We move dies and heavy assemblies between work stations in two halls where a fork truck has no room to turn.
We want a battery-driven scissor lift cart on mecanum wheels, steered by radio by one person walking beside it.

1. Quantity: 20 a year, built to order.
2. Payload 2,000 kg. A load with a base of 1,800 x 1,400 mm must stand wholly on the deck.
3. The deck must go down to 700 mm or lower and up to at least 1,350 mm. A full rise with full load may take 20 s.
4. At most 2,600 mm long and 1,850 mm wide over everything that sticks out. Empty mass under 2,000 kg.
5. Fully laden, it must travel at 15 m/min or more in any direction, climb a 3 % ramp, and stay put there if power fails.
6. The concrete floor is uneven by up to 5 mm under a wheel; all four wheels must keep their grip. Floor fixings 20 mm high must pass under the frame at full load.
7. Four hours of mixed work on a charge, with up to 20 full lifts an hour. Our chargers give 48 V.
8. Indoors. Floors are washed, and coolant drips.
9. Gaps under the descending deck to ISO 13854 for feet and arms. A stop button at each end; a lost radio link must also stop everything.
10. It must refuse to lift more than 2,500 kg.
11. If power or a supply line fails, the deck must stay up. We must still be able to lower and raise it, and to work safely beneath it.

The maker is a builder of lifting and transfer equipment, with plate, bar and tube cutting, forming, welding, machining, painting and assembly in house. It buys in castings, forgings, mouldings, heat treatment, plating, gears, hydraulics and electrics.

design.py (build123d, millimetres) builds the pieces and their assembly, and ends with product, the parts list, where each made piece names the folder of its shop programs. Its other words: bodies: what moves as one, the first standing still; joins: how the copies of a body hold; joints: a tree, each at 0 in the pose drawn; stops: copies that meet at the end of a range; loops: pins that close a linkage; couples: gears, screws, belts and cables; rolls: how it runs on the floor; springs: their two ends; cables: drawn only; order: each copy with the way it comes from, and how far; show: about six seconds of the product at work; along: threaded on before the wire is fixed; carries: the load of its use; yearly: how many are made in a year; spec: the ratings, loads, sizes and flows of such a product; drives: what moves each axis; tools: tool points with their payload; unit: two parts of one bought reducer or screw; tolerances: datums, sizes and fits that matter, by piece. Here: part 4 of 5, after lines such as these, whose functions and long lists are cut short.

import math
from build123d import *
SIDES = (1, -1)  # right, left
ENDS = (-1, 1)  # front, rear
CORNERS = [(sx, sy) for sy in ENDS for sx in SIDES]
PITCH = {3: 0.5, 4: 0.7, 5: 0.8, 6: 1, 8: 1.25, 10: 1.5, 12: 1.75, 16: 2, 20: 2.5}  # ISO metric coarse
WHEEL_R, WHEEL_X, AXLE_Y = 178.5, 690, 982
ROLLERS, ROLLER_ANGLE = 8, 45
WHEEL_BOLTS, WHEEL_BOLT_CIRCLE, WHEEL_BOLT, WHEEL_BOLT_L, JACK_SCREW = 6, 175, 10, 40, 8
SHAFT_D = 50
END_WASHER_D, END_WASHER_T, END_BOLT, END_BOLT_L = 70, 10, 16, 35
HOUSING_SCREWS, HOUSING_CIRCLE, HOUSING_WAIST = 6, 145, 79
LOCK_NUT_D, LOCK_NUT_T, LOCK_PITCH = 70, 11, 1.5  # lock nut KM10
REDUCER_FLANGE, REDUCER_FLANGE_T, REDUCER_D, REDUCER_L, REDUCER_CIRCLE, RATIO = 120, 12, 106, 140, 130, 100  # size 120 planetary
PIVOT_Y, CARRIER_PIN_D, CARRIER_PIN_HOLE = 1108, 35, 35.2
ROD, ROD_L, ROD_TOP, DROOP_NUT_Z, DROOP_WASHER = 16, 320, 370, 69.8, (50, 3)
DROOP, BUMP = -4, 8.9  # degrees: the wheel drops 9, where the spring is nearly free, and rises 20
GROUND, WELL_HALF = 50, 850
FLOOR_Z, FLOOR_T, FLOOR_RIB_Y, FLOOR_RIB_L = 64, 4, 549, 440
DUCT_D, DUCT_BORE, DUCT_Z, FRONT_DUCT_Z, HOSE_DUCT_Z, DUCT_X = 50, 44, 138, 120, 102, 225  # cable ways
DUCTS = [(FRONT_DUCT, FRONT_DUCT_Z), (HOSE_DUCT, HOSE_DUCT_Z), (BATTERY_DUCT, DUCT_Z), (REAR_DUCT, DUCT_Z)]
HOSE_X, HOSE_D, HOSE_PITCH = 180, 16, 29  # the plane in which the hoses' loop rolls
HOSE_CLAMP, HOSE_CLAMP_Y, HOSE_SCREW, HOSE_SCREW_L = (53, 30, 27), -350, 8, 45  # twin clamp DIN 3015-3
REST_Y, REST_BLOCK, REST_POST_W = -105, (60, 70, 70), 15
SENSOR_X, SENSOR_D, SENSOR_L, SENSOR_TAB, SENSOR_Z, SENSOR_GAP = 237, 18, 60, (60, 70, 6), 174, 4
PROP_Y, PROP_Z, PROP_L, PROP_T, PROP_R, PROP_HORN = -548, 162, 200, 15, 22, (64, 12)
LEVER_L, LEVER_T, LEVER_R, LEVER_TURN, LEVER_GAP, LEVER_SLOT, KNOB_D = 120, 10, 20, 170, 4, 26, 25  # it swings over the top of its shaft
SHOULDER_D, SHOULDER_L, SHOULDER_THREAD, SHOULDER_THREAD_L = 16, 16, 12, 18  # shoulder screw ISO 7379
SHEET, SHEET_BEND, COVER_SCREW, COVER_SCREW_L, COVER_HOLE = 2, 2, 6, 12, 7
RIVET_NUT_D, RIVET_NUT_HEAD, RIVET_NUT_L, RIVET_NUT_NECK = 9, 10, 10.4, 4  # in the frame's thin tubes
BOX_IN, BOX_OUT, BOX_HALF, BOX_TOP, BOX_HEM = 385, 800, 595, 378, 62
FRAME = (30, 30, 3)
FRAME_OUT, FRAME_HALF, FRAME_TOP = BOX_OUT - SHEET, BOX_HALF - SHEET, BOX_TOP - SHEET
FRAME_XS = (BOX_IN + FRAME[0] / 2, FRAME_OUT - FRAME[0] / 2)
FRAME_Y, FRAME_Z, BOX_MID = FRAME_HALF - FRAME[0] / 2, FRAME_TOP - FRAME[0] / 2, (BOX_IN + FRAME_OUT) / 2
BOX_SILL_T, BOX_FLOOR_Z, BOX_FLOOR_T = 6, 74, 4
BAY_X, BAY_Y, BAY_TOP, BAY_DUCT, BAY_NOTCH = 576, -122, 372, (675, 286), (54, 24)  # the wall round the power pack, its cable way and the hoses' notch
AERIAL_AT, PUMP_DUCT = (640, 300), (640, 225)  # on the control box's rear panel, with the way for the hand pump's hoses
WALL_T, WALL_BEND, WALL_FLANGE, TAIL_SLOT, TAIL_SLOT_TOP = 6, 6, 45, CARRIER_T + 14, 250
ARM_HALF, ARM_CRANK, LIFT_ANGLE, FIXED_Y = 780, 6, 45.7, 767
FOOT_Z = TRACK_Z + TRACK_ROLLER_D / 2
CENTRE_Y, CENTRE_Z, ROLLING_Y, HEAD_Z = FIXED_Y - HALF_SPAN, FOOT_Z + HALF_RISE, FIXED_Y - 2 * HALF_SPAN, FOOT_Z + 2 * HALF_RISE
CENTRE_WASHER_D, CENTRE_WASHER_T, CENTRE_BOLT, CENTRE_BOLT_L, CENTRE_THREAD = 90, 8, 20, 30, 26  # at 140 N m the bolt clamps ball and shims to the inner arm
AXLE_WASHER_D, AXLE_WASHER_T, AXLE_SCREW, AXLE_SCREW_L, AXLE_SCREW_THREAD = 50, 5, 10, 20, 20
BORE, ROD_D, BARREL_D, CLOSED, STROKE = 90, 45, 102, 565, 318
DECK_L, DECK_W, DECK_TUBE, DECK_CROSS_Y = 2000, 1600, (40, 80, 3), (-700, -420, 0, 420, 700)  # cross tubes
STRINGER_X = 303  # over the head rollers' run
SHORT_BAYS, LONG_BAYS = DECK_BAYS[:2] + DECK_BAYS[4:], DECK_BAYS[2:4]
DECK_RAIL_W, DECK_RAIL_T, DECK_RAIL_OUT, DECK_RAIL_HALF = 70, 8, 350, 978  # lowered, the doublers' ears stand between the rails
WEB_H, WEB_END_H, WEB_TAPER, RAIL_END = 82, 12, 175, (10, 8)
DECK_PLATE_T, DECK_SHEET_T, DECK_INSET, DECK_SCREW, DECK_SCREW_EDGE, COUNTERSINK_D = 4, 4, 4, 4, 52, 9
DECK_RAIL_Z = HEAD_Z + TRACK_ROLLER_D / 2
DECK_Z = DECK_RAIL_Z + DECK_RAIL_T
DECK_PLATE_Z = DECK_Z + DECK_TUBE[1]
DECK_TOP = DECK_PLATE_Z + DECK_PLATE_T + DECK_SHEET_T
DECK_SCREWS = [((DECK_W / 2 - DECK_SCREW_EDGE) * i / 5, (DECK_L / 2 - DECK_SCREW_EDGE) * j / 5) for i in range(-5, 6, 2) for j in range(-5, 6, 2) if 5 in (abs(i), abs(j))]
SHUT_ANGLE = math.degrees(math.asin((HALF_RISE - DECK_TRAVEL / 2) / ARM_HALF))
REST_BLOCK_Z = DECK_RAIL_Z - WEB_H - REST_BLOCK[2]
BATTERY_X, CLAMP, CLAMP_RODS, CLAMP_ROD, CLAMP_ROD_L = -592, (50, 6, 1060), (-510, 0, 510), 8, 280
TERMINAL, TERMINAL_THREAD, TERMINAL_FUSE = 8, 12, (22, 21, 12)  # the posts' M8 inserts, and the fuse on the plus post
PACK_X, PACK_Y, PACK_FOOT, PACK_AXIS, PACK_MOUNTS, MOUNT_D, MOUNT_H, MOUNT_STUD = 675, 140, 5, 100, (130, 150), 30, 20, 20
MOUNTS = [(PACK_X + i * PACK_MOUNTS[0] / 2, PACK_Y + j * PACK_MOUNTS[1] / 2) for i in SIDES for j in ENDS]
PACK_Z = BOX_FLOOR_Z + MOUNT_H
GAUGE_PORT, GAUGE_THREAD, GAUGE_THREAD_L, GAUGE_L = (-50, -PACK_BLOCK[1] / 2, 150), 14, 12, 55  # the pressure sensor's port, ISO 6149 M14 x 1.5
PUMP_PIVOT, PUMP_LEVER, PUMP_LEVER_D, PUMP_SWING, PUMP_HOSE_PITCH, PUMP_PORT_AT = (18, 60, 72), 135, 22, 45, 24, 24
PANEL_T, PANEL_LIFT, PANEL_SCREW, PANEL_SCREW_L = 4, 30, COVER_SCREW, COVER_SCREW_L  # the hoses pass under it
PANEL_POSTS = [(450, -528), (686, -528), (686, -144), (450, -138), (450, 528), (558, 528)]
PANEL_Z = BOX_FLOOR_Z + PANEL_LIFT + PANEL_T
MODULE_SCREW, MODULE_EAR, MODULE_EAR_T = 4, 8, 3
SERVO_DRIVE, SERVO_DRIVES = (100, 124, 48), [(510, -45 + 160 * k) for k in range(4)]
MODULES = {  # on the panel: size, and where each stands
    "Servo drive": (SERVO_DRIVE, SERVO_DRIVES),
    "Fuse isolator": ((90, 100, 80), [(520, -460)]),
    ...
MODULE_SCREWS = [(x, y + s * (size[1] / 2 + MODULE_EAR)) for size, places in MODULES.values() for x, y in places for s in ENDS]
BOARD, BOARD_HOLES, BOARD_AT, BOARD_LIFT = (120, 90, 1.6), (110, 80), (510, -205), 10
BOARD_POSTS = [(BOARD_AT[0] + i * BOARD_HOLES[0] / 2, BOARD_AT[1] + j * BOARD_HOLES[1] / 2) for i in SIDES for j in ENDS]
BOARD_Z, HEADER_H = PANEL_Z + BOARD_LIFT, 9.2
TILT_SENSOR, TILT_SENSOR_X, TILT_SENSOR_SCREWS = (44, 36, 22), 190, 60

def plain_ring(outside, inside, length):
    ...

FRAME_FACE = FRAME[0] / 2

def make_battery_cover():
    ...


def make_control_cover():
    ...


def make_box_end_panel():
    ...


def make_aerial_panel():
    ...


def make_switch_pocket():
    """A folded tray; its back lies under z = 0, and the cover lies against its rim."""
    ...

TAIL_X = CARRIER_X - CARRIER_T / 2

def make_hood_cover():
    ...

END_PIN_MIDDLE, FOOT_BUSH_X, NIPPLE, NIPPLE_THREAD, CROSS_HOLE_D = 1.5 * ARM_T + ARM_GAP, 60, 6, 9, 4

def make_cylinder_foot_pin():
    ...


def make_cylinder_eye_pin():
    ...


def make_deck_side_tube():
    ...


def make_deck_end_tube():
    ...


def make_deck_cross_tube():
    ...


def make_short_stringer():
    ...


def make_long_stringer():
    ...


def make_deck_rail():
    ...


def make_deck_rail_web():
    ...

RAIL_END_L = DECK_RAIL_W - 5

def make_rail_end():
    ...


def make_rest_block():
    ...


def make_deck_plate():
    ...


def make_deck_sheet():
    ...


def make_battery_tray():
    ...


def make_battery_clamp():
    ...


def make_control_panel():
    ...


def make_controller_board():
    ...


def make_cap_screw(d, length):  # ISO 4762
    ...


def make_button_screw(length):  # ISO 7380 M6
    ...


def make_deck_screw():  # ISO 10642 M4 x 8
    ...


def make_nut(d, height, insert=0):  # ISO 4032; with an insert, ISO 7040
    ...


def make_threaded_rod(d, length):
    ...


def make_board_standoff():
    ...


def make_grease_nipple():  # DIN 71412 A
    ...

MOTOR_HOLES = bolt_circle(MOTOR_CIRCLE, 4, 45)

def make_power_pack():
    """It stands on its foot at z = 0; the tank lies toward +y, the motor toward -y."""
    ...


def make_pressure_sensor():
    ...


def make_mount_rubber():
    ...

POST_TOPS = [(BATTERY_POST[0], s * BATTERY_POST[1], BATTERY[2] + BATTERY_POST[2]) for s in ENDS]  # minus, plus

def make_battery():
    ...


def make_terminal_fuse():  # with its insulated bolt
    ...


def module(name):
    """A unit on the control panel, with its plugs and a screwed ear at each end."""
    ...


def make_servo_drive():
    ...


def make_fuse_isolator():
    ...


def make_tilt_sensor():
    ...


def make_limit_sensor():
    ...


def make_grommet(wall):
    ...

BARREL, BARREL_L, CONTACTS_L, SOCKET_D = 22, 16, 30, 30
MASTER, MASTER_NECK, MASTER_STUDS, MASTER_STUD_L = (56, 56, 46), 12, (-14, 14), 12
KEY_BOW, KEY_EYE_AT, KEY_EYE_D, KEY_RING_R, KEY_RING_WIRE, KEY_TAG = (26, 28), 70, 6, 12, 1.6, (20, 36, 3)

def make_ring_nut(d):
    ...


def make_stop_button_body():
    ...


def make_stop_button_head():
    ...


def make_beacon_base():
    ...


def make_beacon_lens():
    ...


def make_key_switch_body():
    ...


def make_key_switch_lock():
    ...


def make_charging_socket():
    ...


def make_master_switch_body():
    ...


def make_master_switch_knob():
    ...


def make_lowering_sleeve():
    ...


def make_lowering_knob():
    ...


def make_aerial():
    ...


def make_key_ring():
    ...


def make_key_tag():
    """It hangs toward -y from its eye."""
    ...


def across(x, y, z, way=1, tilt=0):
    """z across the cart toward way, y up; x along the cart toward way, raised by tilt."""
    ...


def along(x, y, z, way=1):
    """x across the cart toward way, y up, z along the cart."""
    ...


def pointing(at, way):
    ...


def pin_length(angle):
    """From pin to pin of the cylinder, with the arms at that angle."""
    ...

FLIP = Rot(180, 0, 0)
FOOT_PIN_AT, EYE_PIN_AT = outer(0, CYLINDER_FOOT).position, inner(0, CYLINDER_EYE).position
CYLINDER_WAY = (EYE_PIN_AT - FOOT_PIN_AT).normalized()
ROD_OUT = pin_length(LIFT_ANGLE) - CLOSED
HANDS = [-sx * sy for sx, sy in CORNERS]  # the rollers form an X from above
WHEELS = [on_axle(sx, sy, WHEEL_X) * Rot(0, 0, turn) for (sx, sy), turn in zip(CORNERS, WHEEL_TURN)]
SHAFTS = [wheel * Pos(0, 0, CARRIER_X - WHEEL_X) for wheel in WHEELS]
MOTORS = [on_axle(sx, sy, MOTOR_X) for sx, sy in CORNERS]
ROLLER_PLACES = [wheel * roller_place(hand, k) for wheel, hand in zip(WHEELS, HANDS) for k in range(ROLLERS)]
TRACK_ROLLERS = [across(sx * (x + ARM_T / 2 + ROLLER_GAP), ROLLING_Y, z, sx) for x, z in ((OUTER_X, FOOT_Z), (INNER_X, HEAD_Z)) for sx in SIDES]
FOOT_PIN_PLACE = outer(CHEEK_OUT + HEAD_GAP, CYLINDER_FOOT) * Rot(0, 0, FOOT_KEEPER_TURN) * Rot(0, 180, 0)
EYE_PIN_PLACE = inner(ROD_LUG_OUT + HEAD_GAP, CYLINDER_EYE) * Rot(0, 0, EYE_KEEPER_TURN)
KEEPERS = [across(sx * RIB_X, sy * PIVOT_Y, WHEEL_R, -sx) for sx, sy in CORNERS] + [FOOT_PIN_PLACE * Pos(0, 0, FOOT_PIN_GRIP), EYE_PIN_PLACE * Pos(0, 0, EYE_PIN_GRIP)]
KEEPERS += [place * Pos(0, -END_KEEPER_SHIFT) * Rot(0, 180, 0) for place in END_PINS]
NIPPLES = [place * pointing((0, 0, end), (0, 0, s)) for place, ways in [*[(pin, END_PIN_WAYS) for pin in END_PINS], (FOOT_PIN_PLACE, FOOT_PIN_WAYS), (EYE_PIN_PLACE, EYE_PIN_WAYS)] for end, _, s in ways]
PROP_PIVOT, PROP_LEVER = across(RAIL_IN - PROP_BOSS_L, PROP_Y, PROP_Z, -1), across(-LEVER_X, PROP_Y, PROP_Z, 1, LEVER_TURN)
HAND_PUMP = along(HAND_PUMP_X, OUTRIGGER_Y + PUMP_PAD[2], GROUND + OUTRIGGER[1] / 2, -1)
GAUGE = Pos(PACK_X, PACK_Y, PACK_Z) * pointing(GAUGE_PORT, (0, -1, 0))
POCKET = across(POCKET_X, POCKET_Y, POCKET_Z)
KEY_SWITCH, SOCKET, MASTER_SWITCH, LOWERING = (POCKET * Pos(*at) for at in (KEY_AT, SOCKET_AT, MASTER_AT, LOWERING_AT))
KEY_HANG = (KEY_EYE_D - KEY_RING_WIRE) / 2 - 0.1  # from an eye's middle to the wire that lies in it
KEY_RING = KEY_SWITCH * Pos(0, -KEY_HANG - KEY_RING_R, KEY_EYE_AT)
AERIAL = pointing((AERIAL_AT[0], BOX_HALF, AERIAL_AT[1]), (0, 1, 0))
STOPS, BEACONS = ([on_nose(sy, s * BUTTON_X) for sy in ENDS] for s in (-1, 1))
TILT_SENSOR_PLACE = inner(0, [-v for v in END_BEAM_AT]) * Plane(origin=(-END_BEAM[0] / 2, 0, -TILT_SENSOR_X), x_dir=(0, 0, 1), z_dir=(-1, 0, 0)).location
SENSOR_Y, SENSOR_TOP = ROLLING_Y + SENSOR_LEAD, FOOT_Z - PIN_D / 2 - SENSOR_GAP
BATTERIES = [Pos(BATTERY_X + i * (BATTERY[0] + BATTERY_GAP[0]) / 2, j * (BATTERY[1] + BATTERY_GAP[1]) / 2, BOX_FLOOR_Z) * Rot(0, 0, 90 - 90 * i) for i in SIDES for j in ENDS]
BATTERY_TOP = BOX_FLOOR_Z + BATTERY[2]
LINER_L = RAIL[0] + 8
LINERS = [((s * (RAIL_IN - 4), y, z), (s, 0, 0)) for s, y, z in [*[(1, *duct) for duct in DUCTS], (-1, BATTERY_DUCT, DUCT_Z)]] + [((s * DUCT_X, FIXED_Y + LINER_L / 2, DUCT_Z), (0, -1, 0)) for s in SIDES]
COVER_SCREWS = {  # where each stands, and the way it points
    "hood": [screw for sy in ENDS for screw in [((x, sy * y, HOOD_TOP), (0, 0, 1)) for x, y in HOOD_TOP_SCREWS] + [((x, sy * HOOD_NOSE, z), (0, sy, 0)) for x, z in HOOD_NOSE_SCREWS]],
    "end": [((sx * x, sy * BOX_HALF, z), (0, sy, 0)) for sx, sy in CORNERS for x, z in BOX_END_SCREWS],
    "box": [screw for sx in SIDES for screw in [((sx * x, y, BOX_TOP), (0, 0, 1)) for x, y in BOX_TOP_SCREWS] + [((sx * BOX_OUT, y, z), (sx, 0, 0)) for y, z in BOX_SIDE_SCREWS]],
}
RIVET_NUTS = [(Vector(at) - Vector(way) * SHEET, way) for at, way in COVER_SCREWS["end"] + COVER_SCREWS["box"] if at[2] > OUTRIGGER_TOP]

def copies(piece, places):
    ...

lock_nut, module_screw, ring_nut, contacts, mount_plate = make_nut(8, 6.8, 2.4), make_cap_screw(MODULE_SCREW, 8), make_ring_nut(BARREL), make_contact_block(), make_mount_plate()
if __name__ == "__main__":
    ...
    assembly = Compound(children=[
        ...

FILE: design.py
        Pos(HOSE_X, HOSE_CLAMP_Y, FLOOR_Z - FLOOR_T) * FLIP * lock_nut,  # Hose clamp nut-1
        FOOT_PIN_PLACE * make_cylinder_foot_pin(),  # Cylinder foot pin-1
        EYE_PIN_PLACE * make_cylinder_eye_pin(),  # Cylinder eye pin-1
        *copies(make_grease_nipple(), NIPPLES),  # Grease nipple
        *copies(make_deck_side_tube(), [along(s * (DECK_W - DECK_TUBE[0]) / 2, 0, DECK_Z + DECK_TUBE[1] / 2, s) for s in SIDES]),  # Deck side tube
        *copies(make_deck_end_tube(), [across(0, s * (DECK_L - DECK_TUBE[0]) / 2, DECK_Z + DECK_TUBE[1] / 2, s) for s in ENDS]),  # Deck end tube
        *copies(make_deck_cross_tube(), [across(0, y, DECK_Z + DECK_TUBE[1] / 2) for y in DECK_CROSS_Y]),  # Deck cross tube
        *copies(make_short_stringer(), [along(s * STRINGER_X, sum(bay) / 2, DECK_Z + DECK_TUBE[1] / 2) for s in SIDES for bay in SHORT_BAYS]),  # Short stringer
        *copies(make_long_stringer(), [along(s * STRINGER_X, sum(bay) / 2, DECK_Z + DECK_TUBE[1] / 2) for s in SIDES for bay in LONG_BAYS]),  # Long stringer
        *copies(make_deck_rail(), [along(s * (DECK_RAIL_OUT - DECK_RAIL_T - DECK_RAIL_W / 2), 0, DECK_RAIL_Z + DECK_RAIL_T / 2) for s in SIDES]),  # Deck rail
        *copies(make_deck_rail_web(), [across(s * (DECK_RAIL_OUT - DECK_RAIL_T / 2), 0, DECK_RAIL_Z) for s in SIDES]),  # Deck rail web
        *copies(make_rail_end(), [across(sx * (DECK_RAIL_OUT - DECK_RAIL_T - RAIL_END_L / 2), sy * (DECK_RAIL_HALF - RAIL_END[1] / 2), DECK_RAIL_Z - RAIL_END[0] / 2) for sx, sy in CORNERS]),  # Rail end
        *copies(make_rest_block(), [Pos(s * (DECK_RAIL_OUT - DECK_RAIL_T / 2), REST_Y, REST_BLOCK_Z + REST_BLOCK[2] / 2) for s in SIDES]),  # Rest block
        Pos(0, 0, DECK_PLATE_Z) * make_deck_plate(),  # Deck plate-1
        Pos(0, 0, DECK_PLATE_Z + DECK_PLATE_T) * make_deck_sheet(),  # Deck sheet-1
        *copies(make_deck_screw(), [Pos(x, y, DECK_TOP) for x, y in DECK_SCREWS]),  # Deck screw
        Pos(BATTERY_X, 0, BOX_FLOOR_Z) * make_battery_tray(),  # Battery tray-1
        *copies(make_battery(), BATTERIES),  # Battery
        BATTERIES[0] * Pos(POST_TOPS[1]) * make_terminal_fuse(),  # Terminal fuse-1
        along(BATTERY_X, 0, BATTERY_TOP + CLAMP[1] / 2) * make_battery_clamp(),  # Battery clamp-1
        *copies(make_threaded_rod(CLAMP_ROD, CLAMP_ROD_L), [Pos(BATTERY_X, y, BOX_FLOOR_Z - 16 + CLAMP_ROD_L) for y in CLAMP_RODS]),  # Clamp rod
        *copies(lock_nut, [Pos(BATTERY_X, y, BATTERY_TOP + CLAMP[1]) for y in CLAMP_RODS] + [Pos(x, y, PACK_Z + PACK_FOOT) for x, y in MOUNTS]),  # Nut M8
        *copies(lock_nut, [Pos(x, y, BOX_FLOOR_Z - BOX_FLOOR_T) * FLIP for x, y in [(BATTERY_X, y) for y in CLAMP_RODS] + MOUNTS]),  # Floor nut
        *copies(mount_plate, [Pos(x, y, BOX_FLOOR_Z) for x, y in MOUNTS]),  # Rubber mount lower plate
        *copies(make_mount_rubber(), [Pos(x, y, BOX_FLOOR_Z) for x, y in MOUNTS]),  # Rubber mount body
        *copies(mount_plate, [Pos(x, y, PACK_Z) * FLIP for x, y in MOUNTS]),  # Rubber mount upper plate
        Pos(PACK_X, PACK_Y, PACK_Z) * make_power_pack(),  # Hydraulic power pack-1
        GAUGE * make_pressure_sensor(),  # Pressure sensor-1
        *copies(make_nut(PANEL_SCREW, PANEL_LIFT), [Pos(x, y, BOX_FLOOR_Z) for x, y in PANEL_POSTS]),  # Panel standoff
        Pos(0, 0, PANEL_Z - PANEL_T) * make_control_panel(),  # Control panel-1
        *copies(make_button_screw(PANEL_SCREW_L), [Pos(x, y, 0) * end for end in (Pos(0, 0, BOX_FLOOR_Z - BOX_FLOOR_T) * FLIP, Pos(0, 0, PANEL_Z)) for x, y in PANEL_POSTS]),  # Panel screw
        *copies(make_servo_drive(), [Pos(*at, PANEL_Z) for at in SERVO_DRIVES]),  # Servo drive
        Pos(*MODULES["Fuse isolator"][1][0], PANEL_Z) * make_fuse_isolator(),  # Fuse isolator-1
        Pos(*MODULES["Main contactor"][1][0], PANEL_Z) * module("Main contactor"),  # Main contactor-1
        Pos(*MODULES["Drive fuse block"][1][0], PANEL_Z) * module("Drive fuse block"),  # Drive fuse block-1
        Pos(*MODULES["Precharge relay"][1][0], PANEL_Z) * module("Precharge relay"),  # Precharge relay-1
        Pos(*MODULES["Converter"][1][0], PANEL_Z) * module("Converter"),  # Converter-1
        Pos(*MODULES["Safety relay"][1][0], PANEL_Z) * module("Safety relay"),  # Safety relay-1
        Pos(*MODULES["Radio receiver"][1][0], PANEL_Z) * module("Radio receiver"),  # Radio receiver-1
        *copies(module_screw, [Pos(x, y, PANEL_Z + MODULE_EAR_T) for x, y in MODULE_SCREWS]),  # Module screw with nylon patch
        *copies(make_board_standoff(), [Pos(x, y, PANEL_Z) for x, y in BOARD_POSTS]),  # Board standoff
        Pos(*BOARD_AT, BOARD_Z) * make_controller_board(),  # Controller board-1
        *copies(make_cap_screw(3, 6), [Pos(x, y, BOARD_Z + BOARD[2]) for x, y in BOARD_POSTS]),  # Board screw
        TILT_SENSOR_PLACE * make_tilt_sensor(),  # Arm angle sensor-1
        *copies(module_screw, [TILT_SENSOR_PLACE * Pos(s * TILT_SENSOR_SCREWS / 2, 0, MODULE_EAR_T) for s in SIDES]),  # Sensor screw with nylon patch
        Pos(SENSOR_X, SENSOR_Y, SENSOR_TOP) * make_limit_sensor(),  # Upper limit switch-1
        *copies(make_nut(SENSOR_D, 4), [Pos(SENSOR_X, SENSOR_Y, SENSOR_Z), Pos(SENSOR_X, SENSOR_Y, SENSOR_Z - SENSOR_TAB[2]) * FLIP]),  # Limit switch nut
        *copies(plain_ring(DUCT_D, DUCT_BORE, LINER_L), [pointing(*liner) for liner in LINERS]),  # Cable liner
        *copies(make_grommet(WALL_T), [pointing((sx * DUCT_X, sy * WELL_HALF, DUCT_Z), (0, sy, 0)) for sx, sy in CORNERS]),  # Wall grommet
        *copies(make_grommet(SHEET), [pointing((x, y, z), (0, 1, 0)) for (x, z), y in ((BAY_DUCT, BAY_Y), (PUMP_DUCT, FRAME_HALF))]),  # Bay grommet
        *copies(make_box_end_panel(), [along(0, sy * (BOX_HALF - SHEET / 2), 0, sx) for sx, sy in CORNERS if (sx, sy) != (1, 1)]),  # Box end panel
        along(0, BOX_HALF - SHEET / 2, 0) * make_aerial_panel(),  # Aerial panel-1
        AERIAL * make_aerial(),  # Aerial-1
        AERIAL * ring_nut,  # Aerial nut-1
        along(0, 0, 0, 1) * make_control_cover(),  # Control cover-1
        along(0, 0, 0, -1) * make_battery_cover(),  # Battery cover-1
        POCKET * make_switch_pocket(),  # Switch pocket-1
        KEY_SWITCH * make_key_switch_body(),  # Key switch body-1
        KEY_SWITCH * make_key_switch_lock(),  # Key switch lock-1
        KEY_SWITCH * ring_nut,  # Key switch nut-1
        KEY_SWITCH * contacts,  # Key switch contacts-1
        KEY_RING * make_key_ring(),  # Key ring-1
        KEY_RING * Pos(0, -KEY_RING_R - KEY_HANG) * Rot(0, 90, 0) * make_key_tag(),  # Key tag-1
        MASTER_SWITCH * make_master_switch_body(),  # Master switch body-1
        MASTER_SWITCH * Pos(0, 0, SHEET + 6) * make_ring_nut(SOCKET_D),  # Master switch nut-1
        MASTER_SWITCH * make_master_switch_knob(),  # Master switch knob-1
        LOWERING * make_lowering_sleeve(),  # Lowering knob sleeve-1
        LOWERING * make_lowering_knob(),  # Lowering knob-1
        LOWERING * ring_nut,  # Lowering knob nut-1
        SOCKET * make_charging_socket(),  # Charging socket-1
        SOCKET * make_ring_nut(SOCKET_D),  # Charging socket nut-1
        *copies(make_hood_cover(), [across(0, 0, 0, sy) for sy in ENDS]),  # Hood cover
        *copies(make_stop_button_body(), STOPS),  # Emergency stop body
        *copies(make_stop_button_head(), STOPS),  # Emergency stop head
        *copies(ring_nut, STOPS),  # Emergency stop nut
        *copies(contacts, STOPS),  # Emergency stop contacts
        *copies(make_beacon_base(), BEACONS),  # Beacon base
        *copies(make_beacon_lens(), BEACONS),  # Beacon lens
        *copies(ring_nut, BEACONS),  # Beacon nut
        *copies(make_button_screw(COVER_SCREW_L), [pointing(*screw) for screws in COVER_SCREWS.values() for screw in screws]),  # Cover screw
    ])

# The product
def named(piece, *numbers):
    return [f"{piece}-{n}" for n in numbers]


def share(k, pieces):
    """The k-th set of copies, where pieces says how many of each make a set."""
    return [f"{piece}-{k * count + n + 1}" for piece, count in pieces.items() for n in range(count)]


def first(count, piece):
    return share(0, {piece: count})


def one_each(*pieces):
    return dict.fromkeys(pieces, 1)


def thread(d, start, end, male=True, pitch=None, at=(0, 0)):
    return {"male": male, "d": d, "pitch": pitch or PITCH[d], "from": [*at, start], "to": [*at, end]}


def unit(name, finish, material, grams, *threads, **words):
    return {"bought": name, "finish": finish, "material": material, "grams": grams, **({"threads": list(threads)} if threads else {}), **words}


YELLOW, GREY, BLACK, ZINC, BLACKENED, STEEL = "#f2d21b paint", "#8d98a6 paint", "#232325 paint", "zinc steel", "blackened steel", "steel"
S235, S355, C45, ALLOY, SHEET_STEEL = "mild steel S235", "structural steel S355", "steel C45", "alloy steel 42CrMo4", "steel DC01"
MADE = [
    (S355, YELLOW, ["Right main rail", "Left main rail", "Track lip", "Pivot beam", "Outrigger", "Pivot lug", "Lashing lug", "Carrier plate", "Pivot tube", "Spring seat", "Deck rail", "Deck rail web",
                    "Deck side tube", "Deck end tube", "Deck cross tube", "Short stringer", "Long stringer", "Hood cheek", "Hood rib", "Hood sill", "Pivot boss", "Spring plate",
                    "Maintenance prop", "Driven prop", "Prop tie", "Prop lever", "Prop boss", "Prop sleeve"]),
    (S235, YELLOW, ["Well floor", "Floor rib", "Rest post", "Sensor bracket", "Control floor", "Battery floor", "Box sill", "Box upright", "Box inner rail", "Box outer rail", "Box cross rail",
                    "Hood wall", "Hood strip", "Spring post", "Seat ring", "Rail end", "Rest block", "Deck plate", "Battery tray", "Hose trough", "Prop rest", "Pocket post", "Pump pad"]),
    (SHEET_STEEL, YELLOW, ["Pack bay wall", "Splash wall"]),
    (S355, STEEL, ["Roller track"]),
    (S355, GREY, ["Inner arm", "Outer arm", "Doubler", "Top beam", "Mid beam", "Low beam", "Rod lug", "Cylinder cheek", "Foot beam", "Knee beam", "Head beam"]),
    (SHEET_STEEL, GREY, ["Box end panel", "Aerial panel", "Control cover", "Battery cover", "Switch pocket", "Hood cover"]),
    (S355, BLACK, ["Right hand side plate", "Left hand side plate"]),
    (S235, ZINC, ["Pin keeper", "Spring cap", "Battery clamp", "Control panel", "Pressure pipe", "Return pipe"]),
    (C45, BLACKENED, ["Bearing housing", "Backing ring", "End washer", "Centre washer", "Axle washer", "Track roller", "Prop shaft"]),
    ("stainless steel 303", "stainless steel", ["Roller spacer"]),
    (ALLOY, BLACKENED, ["Wheel shaft", "End pin", "Cylinder foot pin", "Cylinder eye pin", "Roller axle"]),
    ("hardened shaft steel", BLACKENED, ["Carrier pin", "Foot axle", "Head axle"]),
    ("bearing steel 100Cr6", STEEL, ["Roller sleeve"]),
    (ALLOY, GREY, ["Centre pin"]),
    ("cast iron", BLACK, ["Wheel hub"]),
    ("aluminium 6061-T6", "aluminium", ["Roller core"]),
    ("TPU", "#6f665a plastic", ["Roller tread"]),
    ("phosphor bronze", "bronze", ["End bush"]),
    ("spring steel", BLACK, ["Suspension spring"]),
    ("phenolic laminate", "#5c4a2e plastic", ["Deck sheet"]),
    ("FR4", "green plastic", ["Controller board"]),
]
# Every screw goes in with a medium thread lock or has a nylon patch
STANDARD = {
    "Spring plate screw": ("ISO4762 M12x45", BLACKENED), "Keeper screw": ("ISO4762 M8x16", ZINC), "Housing screw": ("ISO4762 M10x30", ZINC), "Reducer screw": ("ISO4762 M8x30", ZINC),
    "Motor screw": ("ISO4762 M6x20", ZINC), "Module screw with nylon patch": ("ISO4762 M4x8", ZINC), "Sensor screw with nylon patch": ("ISO4762 M4x8", ZINC), "Board screw": ("ISO4762 M3x6", ZINC),
    "Cover screw": (f"ISO7380 M{COVER_SCREW}x{COVER_SCREW_L}", ZINC), "Panel screw": (f"ISO7380 M{PANEL_SCREW}x{PANEL_SCREW_L}", ZINC), "Deck screw": ("ISO10642 M4x8", ZINC),
    "Prop shaft screw with thread lock": ("ISO4762 M8x16", ZINC), "Hand pump screw": ("ISO4762 M8x20", ZINC), "Wheel bolt washer": (f"ISO7089 M{WHEEL_BOLT}", ZINC), "Rod washer": (f"ISO7089 M{ROD}", ZINC),
    "Wheel bolt": (f"ISO4017 M{WHEEL_BOLT}x{WHEEL_BOLT_L}", ZINC), "End bolt with thread lock": (f"ISO4017 M{END_BOLT}x{END_BOLT_L}", BLACKENED),
    "Centre bolt with thread lock": (f"ISO4017 M{CENTRE_BOLT}x{CENTRE_BOLT_L}", BLACKENED), "Roller nut": ("ISO7040 M10", BLACKENED), "Rod nut": ("ISO4032 M16", ZINC),
    "Droop nut": ("ISO4032 M16", ZINC), "Jam nut": ("ISO4035 M16", ZINC), "Axle screw with thread lock": (f"ISO7380 M{AXLE_SCREW}x{AXLE_SCREW_L}", BLACKENED), "Nut M8": ("ISO7040 M8", ZINC), "Floor nut": ("ISO7040 M8", ZINC),
    "Spring rod": (f"ROD M{ROD}x{ROD_L}", ZINC), "Clamp rod": (f"ROD M{CLAMP_ROD}x{CLAMP_ROD_L}", ZINC),
    "Hose clamp screw": (f"ISO4762 M{HOSE_SCREW}x{HOSE_SCREW_L}", ZINC), "Hose clamp nut": ("ISO7040 M8", ZINC),
}
MOTOR = "servo motor 48 V 750 W 3000 rpm 2.4 N m, 80 flange, with 17-bit encoder and 24 V spring-applied brake 3.2 N m"
REDUCER, TAPER_BEARING = "planetary reducer size 120, 100:1, 260 N m rated, 520 N m peak, keyed hollow output 40", "taper roller bearing 30210"
LIFT_CYLINDER, MOUNT = f"hydraulic cylinder {BORE}/{ROD_D} x {STROKE}, 210 bar, with bronze-bushed eyes, hose-burst valve and pipe stay", "rubber buffer 30 x 20 M8"
E_STOP, BEACON, KEY_UNIT = "emergency stop button 22 mm, 2 NC, 24 V 3 A", "LED beacon 24 V 3 W, amber", "key selector switch 22 mm, 1 NO, 60 V 3 A"
MASTER_UNIT, LOWERING_UNIT, AERIAL_UNIT = "battery master switch 60 V 250 A, lockable", "pull cable with knob and bulkhead sleeve, 0.9 m", "stub aerial 2.4 GHz with bulkhead nut and coaxial lead"
CENTRE_BEARING = "spherical plain bearing GE35-UK-2RS, 35 x 55 x 25, PTFE fabric, sealed"
PAYLOAD, LIFT_BAR, LIFT_NEWTONS = 2000, 170, 104000  # the relief valves' setting, a tenth over what the rated load asks, and the cylinder's push there less its seals' drag
HAND_PUMP_UNIT = f"hydraulic hand pump 6 cm3, with check valve, {LIFT_BAR} bar relief valve and lever that pulls out to 400"
BOUGHT = {
    "Servo motor stator": unit(MOTOR, BLACK, "aluminium", 3000), "Servo motor rotor": unit(MOTOR, STEEL, "steel", 1000),
    "Reducer case": unit(REDUCER, "aluminium", "steel", 7000, *[thread(6, -REDUCER_L, 14 - REDUCER_L, False, at=at[:2]) for at in MOTOR_HOLES]),
    "Reducer output": unit(REDUCER, STEEL, "steel", 1450), "Reducer input": unit(REDUCER, STEEL, "steel", 550),
    "Wheel bearing outer ring": unit(TAPER_BEARING, STEEL, "steel", 178), "Wheel bearing inner ring": unit(TAPER_BEARING, STEEL, "steel", 362),
    "Shaft seal": unit("shaft seal DIN 3760 70 x 90 x 10 NBR", "black rubber", "rubber NBR", 55),
    "Bearing lock nut": unit("bearing lock nut KM10, M50 x 1.5", STEEL, "steel", 140, thread(SHAFT_D, 0, LOCK_NUT_T, False, LOCK_PITCH)), "Tab washer": unit("tab washer MB10", STEEL, "steel", 16),
    "Drive key": unit("parallel key DIN 6885 A 12 x 8 x 70", STEEL, "steel", 50), "Hub key": unit("parallel key DIN 6885 A 14 x 9 x 50", STEEL, "steel", 46),
    "Needle bearing": unit("combined needle and thrust ball bearing NX20-Z, 20 x 30 x 28", STEEL, "steel", 68), "Roller seal": unit("shaft seal 24 x 30 x 4 NBR", "black rubber", "rubber NBR", 2),
    "Pivot bush": unit("flanged composite plain bush 35 x 39 x 26, PTFE lined", "bronze", "steel", 53), "Track roller bush": unit("wrapped plain bush 40 x 44 x 40, PTFE lined", "bronze", "steel", 79),
    "Centre bearing outer ring": unit(CENTRE_BEARING, STEEL, "steel", 113), "Centre bearing inner ring": unit(CENTRE_BEARING, STEEL, "steel", 118),
    "Centre shim": unit("shim rings DIN 988 35 x 45, stacked to fit", STEEL, "steel", 12), "Prop shaft washer": unit("hardened thick washer DIN 6340 M8", ZINC, "steel", 11),
    "Prop screw with thread lock": unit("shoulder screw ISO 7379 16 x 16, M12", BLACKENED, "steel", 74, thread(SHOULDER_THREAD, 0, -SHOULDER_THREAD_L)),
    "Prop lever knob": unit(f"ball knob DIN 319 {KNOB_D}, with M8 stud", "black plastic", "bakelite", 17, thread(8, 0, -LEVER_T)),
    "Hose clamp": unit("twin hose clamp DIN 3015-3 for 16 mm, with cover plate", "black plastic", "PP", 45),
    "Grease nipple": unit("grease nipple DIN 71412 A M6", ZINC, "steel", 3, thread(NIPPLE, 0, -5.5)),
    "Droop washer": unit("large washer ISO 7093 M16", ZINC, "steel", 41),
    "Bump stop": unit("hollow polyurethane spring 45 x 17, 80 Shore A, cut to length", "black rubber", "TPU", 170),
    "Lift cylinder barrel": unit(LIFT_CYLINDER, GREY, "steel", 15600), "Lift cylinder rod": unit(LIFT_CYLINDER, "chrome", "steel", 9100),
    "Hose union": unit("cutting-ring union 10 L with swaged end for DN8 hose, 315 bar", ZINC, "steel", 55),
    "Hydraulic power pack": unit(f"hydraulic power pack 48 V 2.5 kW, 6.5 l/min, relief sealed at {LIFT_BAR} bar, 6 l tank, with 24 V start contactor, lowering valve with hand release "
                                 "and pressure-compensated 8 l/min flow control", BLACK, "steel", 25000,
                                 {"male": False, "d": GAUGE_THREAD, "pitch": 1.5, "from": list(GAUGE_PORT), "to": list(Vector(GAUGE_PORT) + (0, GAUGE_THREAD_L + 3, 0))}),
    "Pressure sensor": unit("pressure transmitter 0 to 250 bar, 24 V 0.5 W, 0 to 10 V, M14 x 1.5", STEEL, "steel", 80, thread(GAUGE_THREAD, 0, -GAUGE_THREAD_L, pitch=1.5)),
    "Hand pump body": unit(HAND_PUMP_UNIT, BLACK, "steel", 3200), "Hand pump lever": unit(HAND_PUMP_UNIT, ZINC, "steel", 550),
    "Rubber mount lower plate": unit(MOUNT, ZINC, "steel", 18, thread(8, 0, -MOUNT_STUD)), "Rubber mount upper plate": unit(MOUNT, ZINC, "steel", 18, thread(8, 0, -MOUNT_STUD)),
    "Rubber mount body": unit(MOUNT, "black rubber", "rubber NR", 13),
    "Battery": unit("gel battery 12 V 150 Ah", "dark grey plastic", "ABS", 44000, *[thread(TERMINAL, z, z - TERMINAL_THREAD, False, at=(x, y)) for x, y, z in POST_TOPS]),
    "Terminal fuse": unit("battery terminal fuse 58 V 175 A, with M8 bolt", "black plastic", "PA6", 35, thread(TERMINAL, 0, 2 - TERMINAL_THREAD)),
    "Servo drive": unit("servo drive 48 V 25 A, 60 A peak, CANopen, with two-channel safe torque off and brake output", BLACK, "aluminium", 650),
    "Fuse isolator": unit("fuse switch disconnector 80 V 160 A, with 10 A control fuse and 32 A charger fuse", "light grey plastic", "PA6", 700),
    "Main contactor": unit("DC contactor 80 V 200 A, coil 24 V, with mirror contact", "black plastic", "PA6", 650),
    "Precharge relay": unit("precharge relay 48 V with 22 ohm 50 W resistor, coil 24 V", "black plastic", "PA6", 180),
    "Drive fuse block": unit("fuse block 80 V with four 32 A fuses and cover", "black plastic", "PA6", 220),
    "Converter": unit("DC-DC converter 48 V to 24 V 10 A", "aluminium", "aluminium", 450),
    "Safety relay": unit("two-channel safety relay 24 V 6 A, with monitored reset and contactor feedback", "yellow plastic", "PA6", 380),
    "Radio receiver": unit("radio remote control receiver 24 V 2 W, CANopen, with two safety stop contacts, start and enabling contacts", "black plastic", "ABS", 220),
    "Arm angle sensor": unit("inclination sensor 24 V 1 W, 0 to 10 V", "black plastic", "PBT-GF30", 90),
    "Upper limit switch": unit("inductive proximity switch M18, 24 V PNP, 8 mm range", "nickel", "brass", 70, thread(SENSOR_D, -2, -SENSOR_L, pitch=1)),
    "Limit switch nut": unit("sensor lock nut M18 x 1", "nickel", "brass", 7, thread(SENSOR_D, 0, 4, False, 1)),
    "Panel standoff": unit(f"hexagon standoff M6 x {PANEL_LIFT}, threaded through", ZINC, "steel", 14, thread(PANEL_SCREW, 0, PANEL_LIFT, False)),
    "Rivet nut": unit("blind rivet nut M6, small countersunk head, sheet 0.5-3", ZINC, "steel", 3, thread(COVER_SCREW, -RIVET_NUT_NECK, -RIVET_NUT_L, False)),
    "Board standoff": unit("hexagon standoff M3 x 10, male and female", "nickel", "brass", 2, thread(3, 0, -6), thread(3, BOARD_LIFT, 0.3 * BOARD_LIFT, False)),
    "Tube plug": unit("ribbed plug for 30 x 30 square tube", "black plastic", "HDPE", 4),
    "Cable liner": unit("rigid PVC conduit 50 x 3, cut to length", "black plastic", "PVC", 67), "Wall grommet": unit("rubber grommet 44 x 50 x 6", "black rubber", "rubber EPDM", 11),
    "Bay grommet": unit("rubber grommet 44 x 50 x 2", "black rubber", "rubber EPDM", 9),
    "Master switch body": unit(MASTER_UNIT, "black plastic", "PA6", 330, thread(SOCKET_D, 0, MASTER_NECK, pitch=1.5)), "Master switch knob": unit(MASTER_UNIT, "#c23a22 plastic", "PA6", 17),
    "Master switch nut": unit(MASTER_UNIT, "black plastic", "PA6", 5, thread(SOCKET_D, -SHEET, -SHEET - 6, False, 1.5)),
    "Lowering knob sleeve": unit(LOWERING_UNIT, ZINC, "steel", 70, thread(BARREL, -SHEET, -BARREL_L, pitch=1)), "Lowering knob": unit(LOWERING_UNIT, "#c23a22 plastic", "PA6", 11),
    "Lowering knob nut": unit(LOWERING_UNIT, "black plastic", "PA6", 3, thread(BARREL, -SHEET, -SHEET - 6, False, 1)),
    "Aerial": unit(AERIAL_UNIT, "black plastic", "ABS", 45, thread(BARREL, -SHEET, -BARREL_L, pitch=1)), "Aerial nut": unit(AERIAL_UNIT, "black plastic", "PA6", 3, thread(BARREL, -SHEET, -SHEET - 6, False, 1)),
    "Key ring": unit("split key ring 25", "nickel", "spring steel", 1), "Key tag": unit("key tag 20 x 36", "nickel", "zinc", 10),
    "Emergency stop body": unit(E_STOP, "chrome", "zinc", 35, thread(BARREL, -SHEET, -BARREL_L, pitch=1)), "Emergency stop head": unit(E_STOP, "#c23a22 plastic", "PC", 12),
    "Emergency stop nut": unit(E_STOP, "black plastic", "PA6", 3, thread(BARREL, -SHEET, -SHEET - 6, False, 1)), "Emergency stop contacts": unit(E_STOP, "black plastic", "PA6", 25),
    "Beacon base": unit(BEACON, "#c9a21a plastic", "ABS", 40, thread(BARREL, -SHEET, -2 * BARREL_L, pitch=1)), "Beacon lens": unit(BEACON, "#e08a12 plastic", "PC", 30),
    "Beacon nut": unit(BEACON, "black plastic", "PA6", 3, thread(BARREL, -SHEET, -SHEET - 6, False, 1)),
    "Key switch body": unit(KEY_UNIT, "chrome", "zinc", 50, thread(BARREL, -SHEET, -BARREL_L, pitch=1)), "Key switch lock": unit(KEY_UNIT, "nickel", "brass", 30),
    "Key switch nut": unit(KEY_UNIT, "black plastic", "PA6", 3, thread(BARREL, -SHEET, -SHEET - 6, False, 1)), "Key switch contacts": unit(KEY_UNIT, "black plastic", "PA6", 20),
    "Charging socket": unit("charging socket 60 V 30 A, 2 poles, with cap", "black plastic", "PA6", 60, thread(SOCKET_D, -SHEET, -2 * BARREL_L, pitch=1.5)),
    "Charging socket nut": unit("charging socket 60 V 30 A, 2 poles, with cap", "black plastic", "PA6", 5, thread(SOCKET_D, -SHEET, -SHEET - 6, False, 1.5)),
}
PIECES = {name: {"folder": name.lower().replace(" ", "_"), "material": material, "finish": finish} for material, finish, names in MADE for name in names}
PIECES |= {name: {"bought": size, "finish": finish} for name, (size, finish) in STANDARD.items()} | BOUGHT

# What moves as one
CORNER_NAMES = [f"{end} {side}" for end in ("front", "rear") for side in ("right", "left")]
SIDE_PLATES = [named(f"{'Right' if hand > 0 else 'Left'} hand side plate", k // 2 * 2 + 1, k // 2 * 2 + 2) for k, hand in enumerate(HANDS)]
CARRIER_SET = {**one_each("Carrier plate", "Pivot tube", "Spring seat", "Seat ring", "Bearing housing", "Shaft seal", "Reducer case", "Servo motor stator"),
               "Pivot bush": 2, "Housing screw": HOUSING_SCREWS, "Wheel bearing outer ring": 2, "Reducer screw": 4, "Motor screw": 4}
WHEEL_SET = {**one_each("Wheel shaft", "Backing ring", "Tab washer", "Bearing lock nut", "Drive key", "Hub key", "Reducer output", "Wheel hub", "End washer", "End bolt with thread lock"),
             "Wheel bearing inner ring": 2, "Wheel bolt": 2 * WHEEL_BOLTS, "Wheel bolt washer": 2 * WHEEL_BOLTS, "Roller axle": ROLLERS, "Roller sleeve": ROLLERS, "Roller spacer": 2 * ROLLERS, "Roller nut": 2 * ROLLERS}
ROLLER_SET = {"Roller tread": 1, "Roller core": 1, "Needle bearing": 2, "Roller seal": 2}
KEEPER_SET = {"Pin keeper": 1, "Keeper screw": 2}
AXLE_ENDS = {"Axle washer": 2, "Axle screw with thread lock": 2}
PIVOT_SET = {"Pivot lug": 4, "End pin": 2, "Grease nipple": 2}
STRINGERS = {"Short stringer": len(SHORT_BAYS), "Long stringer": len(LONG_BAYS)}  # on each side
TRACK_ROLLER_NAMES = [f"{end} roller {side}" for end in ("foot", "head") for side in ("right", "left")]
CENTRE_SET = dict.fromkeys(("Centre pin", "Centre bearing inner ring", "Centre shim", "Centre washer", "Centre bolt with thread lock"), 2)
PROPS = ["Maintenance prop-1", "Driven prop-1"]
BODIES = {
    "chassis": ["Right main rail-1"],
    "inner arms": share(0, {"Inner arm": 2, "Doubler": 2, "Rod lug": 2, **CENTRE_SET, "End bush": 2, "Sensor screw with nylon patch": 2, **one_each("Top beam", "Mid beam", "Low beam", "Head axle", "Cylinder eye pin", "Arm angle sensor")})
    + share(1, AXLE_ENDS) + share(5, KEEPER_SET) + ["Grease nipple-7"],
    "outer arms": share(0, {"Outer arm": 2, "Cylinder cheek": 2, "Foot beam": 2, "Centre bearing outer ring": 2, **AXLE_ENDS, **one_each("Knee beam", "Head beam", "Foot axle", "Cylinder foot pin")})
    + named("End bush", 3, 4) + share(4, KEEPER_SET) + [*named("Grease nipple", 5, 6), "Hose clamp-2", "Hose clamp screw-2"],
    "deck": share(0, {"Deck side tube": 2, "Deck end tube": 2, "Deck cross tube": len(DECK_CROSS_Y), "Deck rail": 2, "Deck rail web": 2, "Rail end": 4, "Rest block": 2, "Deck plate": 1, "Deck sheet": 1,
                      "Deck screw": len(DECK_SCREWS)}) + share(0, STRINGERS) + share(1, STRINGERS) + share(1, {**PIVOT_SET, "Track lip": 2}) + share(8, KEEPER_SET) + share(9, KEEPER_SET),
    "cylinder barrel": ["Lift cylinder barrel-1", "Pressure pipe-1", "Return pipe-1", *first(2, "Hose union")],
    "cylinder rod": ["Lift cylinder rod-1"],
    "props": PROPS + share(0, {**one_each("Prop tie", "Prop shaft", "Prop lever", "Prop lever knob"), "Prop shaft washer": 2, "Prop shaft screw with thread lock": 2}),
    "hand pump lever": ["Hand pump lever-1"],
    **{name: share(k, one_each("Track roller", "Track roller bush")) for k, name in enumerate(TRACK_ROLLER_NAMES)},
    **{f"{name} carrier": share(k, CARRIER_SET) for k, name in enumerate(CORNER_NAMES)},
    **{f"{name} wheel": share(k, WHEEL_SET) + SIDE_PLATES[k] for k, name in enumerate(CORNER_NAMES)},
    **{f"{name} rotor": share(k, one_each("Servo motor rotor", "Reducer input")) for k, name in enumerate(CORNER_NAMES)},
    **{f"roller {k + 1}": share(k, ROLLER_SET) for k in range(len(ROLLER_PLACES))},
}


def join(how, piece, *others):
    return [[piece, other, how] for other in others]


def frame_tube(at):
    """The tube of a side box that a rivet nut sits in."""
    side, outer_row = SIDES.index(math.copysign(1, at.X)), abs(at.X) > BOX_MID
    corner = side + 2 * (at.Y > 0)
    if at.Z < FRAME_TOP - FRAME[1]:
        return f"Box upright-{2 * corner + outer_row + 1}"
    if FRAME_XS[0] + FRAME_FACE < abs(at.X) < FRAME_XS[1] - FRAME_FACE:
        return f"Box cross rail-{corner + 1}"
    return f"Box {'outer' if outer_row else 'inner'} rail-{side + 1}"


JOINS = []
RAILS = ["Right main rail-1", "Left main rail-1"]
for k, side in enumerate(("Control", "Battery")):
    n, corners = k + 1, (k + 1, k + 3)
    JOINS += join("weld", RAILS[k], f"Roller track-{n}", "Well floor-1", "Pivot beam-1", f"{side} floor-1", *named("Outrigger", *corners), *named("Hood wall", 1, 2), ("Prop boss-1", "Prop sleeve-1")[k], f"Prop rest-{n}")
    JOINS += join("weld", f"Roller track-{n}", f"Rest post-{n}", f"Track lip-{n}", f"Pivot lug-{2 * n}") + join("weld", "Pivot beam-1", f"Pivot lug-{2 * n - 1}") + join("weld", "Well floor-1", f"Floor rib-{n}", f"Hood wall-{n}")
    JOINS += join("weld", f"Box sill-{n}", f"{side} floor-1", *named("Outrigger", *corners))
    JOINS += join("weld", f"Inner arm-{n}", f"Doubler-{n}", "Low beam-1") + join("weld", f"Doubler-{n}", "Top beam-1", "Mid beam-1") + join("weld", "Top beam-1", f"Rod lug-{n}")
    JOINS += join("weld", f"Outer arm-{n}", f"Foot beam-{n}", "Knee beam-1", "Head beam-1") + join("weld", f"Cylinder cheek-{n}", f"Foot beam-{n}", "Knee beam-1")  # MAG fillets of 10, all round
    JOINS += join("weld", f"Pocket post-{n}", "Box sill-1", "Box outer rail-1", "Switch pocket-1")
    JOINS += join("press", f"Inner arm-{n}", f"End bush-{n}") + join("press", f"Outer arm-{n}", f"End bush-{n + 2}") + join("glue", f"Outer arm-{n}", f"Centre bearing outer ring-{n}")
    JOINS += join("weld", f"Deck side tube-{n}", *named("Deck end tube", 1, 2), *first(len(DECK_CROSS_Y), "Deck cross tube"), "Deck plate-1")
    JOINS += join("weld", f"Deck rail-{n}", *first(len(DECK_CROSS_Y), "Deck cross tube"), *named("Deck end tube", 1, 2), f"Deck rail web-{n}", *named("Rail end", *corners), *named("Pivot lug", 2 * n + 3, 2 * n + 4))
    for stringer_name, bay in zip(share(k, STRINGERS), SHORT_BAYS + LONG_BAYS):
        JOINS += join("weld", stringer_name, f"Deck rail-{n}", *[f"Deck cross tube-{DECK_CROSS_Y.index(y) + 1}" if y in DECK_CROSS_Y else f"Deck end tube-{1 + (y > 0)}" for y in bay])
    JOINS += join("weld", f"Deck rail web-{n}", f"Rest block-{n}", f"Track lip-{n + 2}") + join("weld", "Deck plate-1", f"Deck end tube-{n}")
JOINS += join("weld", "Deck plate-1", *first(len(DECK_CROSS_Y), "Deck cross tube")) + join("weld", RAILS[0], "Sensor bracket-1") + join("weld", "Well floor-1", "Hose trough-1")
JOINS += join("weld", "Battery floor-1", "Battery tray-1") + join("weld", "Pack bay wall-1", "Control floor-1", "Box sill-1") + join("weld", "Splash wall-1", "Box inner rail-1", "Roller track-1")
JOINS += join("weld", "Prop tie-1", *PROPS) + join("weld", "Prop sleeve-2", "Box upright-4") + join("weld", "Pump pad-1", "Outrigger-3")
JOINS += join("linked", "Key ring-1", "Key switch lock-1", "Key tag-1")
for n, pipe_name in enumerate(("Pressure pipe-1", "Return pipe-1"), 1):
    JOINS += join("crimp", pipe_name, "Lift cylinder barrel-1", f"Hose union-{n}")  # cutting rings that the unions' nuts squeeze on
for n, (at, _) in enumerate(RIVET_NUTS, 1):
    JOINS += join("crimp", f"Rivet nut-{n}", frame_tube(at))  # upset behind the wall
JOINS += [[f"Cable liner-{k + 1}", wall, "glue"] for k, wall in enumerate(len(DUCTS) * RAILS[:1] + RAILS[1:] + 2 * ["Pivot beam-1"])]
for k in range(len(CORNERS)):
    n, side, end = k + 1, k % 2 + 1, k // 2 + 1
    JOINS += join("weld", f"Outrigger-{n}", f"Lashing lug-{n}", f"Spring post-{n}", ("Control floor-1", "Battery floor-1")[k % 2], *share(k, {"Box upright": 2}))
    JOINS += join("weld", f"Box inner rail-{side}", f"Box upright-{2 * n - 1}", f"Box cross rail-{n}") + join("weld", f"Box outer rail-{side}", f"Box upright-{2 * n}", f"Box cross rail-{n}")
    JOINS += join("weld", f"Hood wall-{end}", f"Hood cheek-{n}", f"Hood rib-{n}") + join("weld", f"Hood sill-{end}", f"Hood cheek-{n}", f"Hood rib-{n}") + join("weld", f"Hood cheek-{n}", f"Hood strip-{n}", f"Pivot boss-{n}")
    JOINS += join("weld", f"Carrier plate-{n}", f"Pivot tube-{n}", f"Spring seat-{n}") + join("weld", f"Spring seat-{n}", f"Seat ring-{n}") + join("press", f"Pivot tube-{n}", *share(k, {"Pivot bush": 2}))
    JOINS += join("press", f"Bearing housing-{n}", f"Shaft seal-{n}", *share(k, {"Wheel bearing outer ring": 2})) + join("press", f"Track roller-{n}", f"Track roller bush-{n}")
    JOINS += join("glue", f"Spring cap-{n}", f"Bump stop-{n}") + join("press", f"Floor rib-{end}", f"Tube plug-{n}")
for k in range(len(ROLLER_PLACES)):
    JOINS += join("overmould", f"Roller tread-{k + 1}", f"Roller core-{k + 1}") + join("press", f"Roller core-{k + 1}", *share(k, {"Needle bearing": 2, "Roller seal": 2}))
    JOINS += join("glue", f"Roller sleeve-{k + 1}", *share(k, {"Roller spacer": 2}))  # a retaining compound, which also seals the seat


def xyz(v):
    return [round(c, 4) for c in Vector(v)]


def hinge(name, on, moves, at, axis=(1, 0, 0), **words):
    return {"name": name, "type": "hinge", "on": on, "moves": moves, "at": xyz(at), "axis": xyz(axis), **words}


ROD_IN, ARM_FALL = round(pin_length(SHUT_ANGLE) - pin_length(LIFT_ANGLE), 2), round(LIFT_ANGLE - SHUT_ANGLE, 2)
ROD_TOP_END = round(STROKE - ROD_OUT, 2)
ARM_OVER = round(ROD_TOP_END / (pin_length(LIFT_ANGLE + 1) - pin_length(LIFT_ANGLE)), 2)  # from the limit switch to the end of the stroke
PROP_THROW = round(180 - math.degrees(math.atan2(FOOT_Z - PROP_Z, ROLLING_Y - PROP_Y)), 2)
JOINTS = [
    hinge("fixed pivot", "chassis", "inner arms", (0, FIXED_Y, FOOT_Z), range=[-ARM_OVER, ARM_FALL]),
    hinge("centre pivot", "inner arms", "outer arms", (0, CENTRE_Y, CENTRE_Z), range=[-2 * ARM_FALL, 2 * ARM_OVER]),
    hinge("deck pivot", "outer arms", "deck", (0, FIXED_Y, HEAD_Z), range=[-ARM_OVER, ARM_FALL]),
    hinge("cylinder pivot", "outer arms", "cylinder barrel", FOOT_PIN_AT),
    {"name": "lift", "type": "slide", "on": "cylinder barrel", "moves": "cylinder rod", "at": xyz(EYE_PIN_AT), "axis": xyz(CYLINDER_WAY), "range": [ROD_IN, ROD_TOP_END]},
    *[hinge(name, "outer arms" if k < 2 else "inner arms", name, place.position) for k, (name, place) in enumerate(zip(TRACK_ROLLER_NAMES, TRACK_ROLLERS))],
    hinge("props", "chassis", "props", PROP_PIVOT.position, (-1, 0, 0), range=[0, PROP_THROW], holds_by="hand"),
    hinge("hand pump", "chassis", "hand pump lever", (HAND_PUMP * Pos(PUMP_PIVOT)).position, (0, -1, 0), range=[0, PUMP_SWING], holds_by="hand"),
]
for k, (name, (sx, sy)) in enumerate(zip(CORNER_NAMES, CORNERS)):
    JOINTS += [hinge(f"{name} suspension", "chassis", f"{name} carrier", (sx * TAIL_X, sy * PIVOT_Y, WHEEL_R), (-sy, 0, 0), range=[DROOP, BUMP]),
               hinge(f"{name} wheel", f"{name} carrier", f"{name} wheel", WHEELS[k].position), hinge(f"{name} rotor", f"{name} carrier", f"{name} rotor", MOTORS[k].position)]
JOINTS += [hinge(f"roller {k + 1}", f"{CORNER_NAMES[k // ROLLERS]} wheel", f"roller {k + 1}", place.position, Plane(place).z_dir) for k, place in enumerate(ROLLER_PLACES)]

# Order of assembly
UP, DOWN = (0, 0, 1), (0, 0, -1)


def put(names, way=UP, travel=400, **words):
    return {"put": [names] if isinstance(names, str) else names, "from": xyz(way), "travel": travel, **words}


def led(names, *path):
    return {"put": [names] if isinstance(names, str) else names, "path": [xyz(move) for move in path]}


def start(*names):
    return {"put": list(names)}


def group(name, *steps):
    return {"group": name, "steps": list(steps)}


def chassis_steps():
    """The pivot lugs are welded over one mandrel, the props' sleeves and boss over another, and each pivot boss over one through its rib; the frame is painted before plugs, rivet nuts and liners go in."""
    steps = [start(*RAILS), put("Well floor-1"), put("Pivot beam-1"), put(first(2, "Floor rib") + ["Hose trough-1"]), put(["Sensor bracket-1", "Prop boss-1", *first(2, "Prop rest")]),
             put(first(2, "Roller track")), put(first(4, "Pivot lug") + first(2, "Rest post") + first(2, "Track lip")), put(first(4, "Outrigger")), put(["Control floor-1", "Battery floor-1"]), put("Battery tray-1"), put(first(2, "Box sill")), put("Pack bay wall-1"),
             put(first(4, "Lashing lug") + first(4, "Spring post") + first(8, "Box upright") + first(2, "Pocket post")), put("Prop sleeve-1", (1, 0, 0), 130), put(["Switch pocket-1", "Prop sleeve-2", "Pump pad-1"]),
             put(first(2, "Box inner rail") + first(2, "Box outer rail")), put(first(4, "Box cross rail")), put("Splash wall-1"),
             put(first(2, "Hood wall")), *[put(share(k, {"Hood cheek": 2, "Hood rib": 2}), (0, sy, 0), 60) for k, sy in enumerate(ENDS)], put(first(2, "Hood sill")), put(first(4, "Pivot boss")), put(first(4, "Hood strip"))]
    steps += [put(named("Tube plug", k + 1, k + 3), (s, 0, 0), 20) for k, s in enumerate(SIDES)]
    steps += [put([f"Rivet nut-{n}" for n, nut in enumerate(RIVET_NUTS, 1) if nut[1] == way], way, 12) for way in dict.fromkeys(way for _, way in RIVET_NUTS)]
    steps += [led(first(4, "Cable liner"), (-130, 0, 0), (0, 0, 300)), led("Cable liner-5", (130, 0, 0), (0, 0, 300)), led(named("Cable liner", 6, 7), (0, -110, 0), (0, 0, 300))]
    steps += [put(share(k, {"Wall grommet": 2}), (0, sy, 0), 20) for k, sy in enumerate(ENDS)] + [put("Bay grommet-1", (0, 1, 0), 20)]
    steps += [group("props", start("Prop tie-1"), *[put(name, (s, 0, 0), 20) for name, s in zip(PROPS, SIDES)]), put("@props"), put("Prop screw with thread lock-1", (-1, 0, 0), 50),
              put("Prop shaft-1", (-1, 0, 0), 600), put("Prop lever-1", (-1, 0, 0), 20), put("Prop lever knob-1", (-1, 0, 0), 20), *sideways("Prop shaft washer", 20), *sideways("Prop shaft screw with thread lock", 30)]
    steps += [put(["Hand pump body-1", "Hand pump lever-1"], (0, 1, 0), 40), put(first(2, "Hand pump screw"), (0, 1, 0), 130)]
    steps += [put("Hose clamp-1", UP, 60), put("Hose clamp screw-1", UP, 60), put("Hose clamp nut-1", DOWN, 30)]
    return steps + [put("Upper limit switch-1", UP, 80), put("Limit switch nut-1", UP, 40), led("Limit switch nut-2", (0, 0, -30), (-80, 0, 0), (0, 0, 300))]


def wheel_steps(k, out):
    """The side plates sit loose on the hub until all rollers are in."""
    rollers, fitting, nuts = [], [], []
    for n in range(k * ROLLERS + 1, (k + 1) * ROLLERS + 1):
        place = Plane(ROLLER_PLACES[n - 1])
        tread = {"put": [f"Roller tread-{n}"], "in_place": "poured"}  # moulded over the core
        rollers.append(group(f"roller {n}", start(f"Roller core-{n}"), tread, put(f"Roller sleeve-{n}", place.z_dir, 210),
                             *[put(f"{piece}-{2 * n - 1 + j}", s * place.z_dir, 35) for piece in ("Needle bearing", "Roller seal", "Roller spacer") for j, s in enumerate(SIDES)]))
        fitting += [put(f"@roller {n}", place.x_dir, 90), put(f"Roller axle-{n}", place.z_dir, 270)]
        nuts += [put(f"Roller nut-{2 * n - 1}", place.z_dir, 30), put(f"Roller nut-{2 * n}", -place.z_dir, 30)]
    plates = [put(plate, way, 30) for plate, way in zip(SIDE_PLATES[k], (out, -out))]
    bolts = [put(share(2 * k + j, {piece: WHEEL_BOLTS}), way, 50) for j, way in enumerate((out, -out)) for piece in ("Wheel bolt washer", "Wheel bolt")]
    return rollers + [group(f"wheel {k + 1}", start(f"Wheel hub-{k + 1}"), *plates, *fitting, *bolts, *nuts)]


def corner_steps(k):
    n, out, lift = k + 1, Vector(CORNERS[k][0], 0, 0), Vector(0, 0, 400)
    bearings, key_way = [[f"Wheel bearing {ring} ring-{2 * k + j}" for ring in ("outer", "inner")] for j in (1, 2)], Plane(SHAFTS[k]).x_dir
    return [
        group(f"carrier {n}", start(f"Carrier plate-{n}"), put(f"Pivot tube-{n}", -out, 80), put(f"Spring seat-{n}", out, 20), put(f"Seat ring-{n}", UP, 30),
              put(f"Pivot bush-{2 * n - 1}", -out, 40), put(f"Pivot bush-{2 * n}", out, 40)),
        put(f"@carrier {n}", DOWN, 260), put(f"Carrier pin-{n}", -out, 285), put(f"Pin keeper-{n}", DOWN, 120), put(share(k, {"Keeper screw": 2}), -out, 30),
        put(f"Suspension spring-{n}", UP, 40),
        group(f"spring top {n}", start(f"Spring rod-{n}"), put(f"Spring cap-{n}", UP, 110), put(f"Bump stop-{n}", DOWN, 240), put(f"Spring plate-{n}", UP, 100), put(f"Rod washer-{n}", UP, 70), put(f"Rod nut-{n}", UP, 70)),
        put(f"@spring top {n}", UP, 260), put(share(k, {"Spring plate screw": 2}), UP, 60), put(f"Jam nut-{n}", DOWN, 35), put(f"Droop washer-{n}", DOWN, 30), put(f"Droop nut-{n}", DOWN, 30),
        group(f"cartridge {n}", start(f"Wheel shaft-{n}"), put(f"Backing ring-{n}", -out, 210), put(bearings[0], -out, 205), put(f"Bearing housing-{n}", -out, 225), put(bearings[1], -out, 130), put(f"Tab washer-{n}", -out, 105),
              put(f"Bearing lock nut-{n}", -out, 105), put(f"Shaft seal-{n}", out, 100), put([f"Drive key-{n}", f"Hub key-{n}"], key_way, 20)),
        put(f"@cartridge {n}", out, 160), put(share(k, {"Housing screw": HOUSING_SCREWS}), out, 160),
        led(share(k, one_each("Reducer case", "Reducer output", "Reducer input")), -out * 220, lift), led(share(k, {"Reducer screw": 4}), -out * 220, lift),
        led(share(k, one_each("Servo motor stator", "Servo motor rotor")), -out * 110, lift), led(share(k, {"Motor screw": 4}), -out * 200, lift),
        *wheel_steps(k, out), put(f"@wheel {n}", out, 120), put(f"End washer-{n}", out, 120), put(f"End bolt with thread lock-{n}", out, 140),
    ]


def sideways(piece, travel, numbers=(1, 2), way=1):
    """A pair that goes in from the right and from the left; with way -1, from the middle outward."""
    return [put(f"{piece}-{n}", (s * way, 0, 0), travel) for n, s in zip(numbers, SIDES)]


def axle_steps(axle, numbers):
    return [put(axle, (1, 0, 0), 720), *[put(f"@track roller {n}", (s, 0, 0), 60) for n, s in zip(numbers, SIDES)], *[step for piece in AXLE_ENDS for step in sideways(piece, 30, numbers)]]


def pivot_steps(k, *away):
    pins = (2 * k + 1, 2 * k + 2)
    return [*sideways("End pin", 90, pins, -1), *[step for n in pins for step in keeper_steps(n + 5, *away)], *sideways("Grease nipple", 20, pins, -1)]


def keeper_steps(k, *away):
    place = Plane(KEEPERS[k])
    return [led(f"Pin keeper-{k + 1}", -8 * place.y_dir, 30 * place.z_dir, *away), led(share(k, {"Keeper screw": 2}), 30 * place.z_dir, *away)]
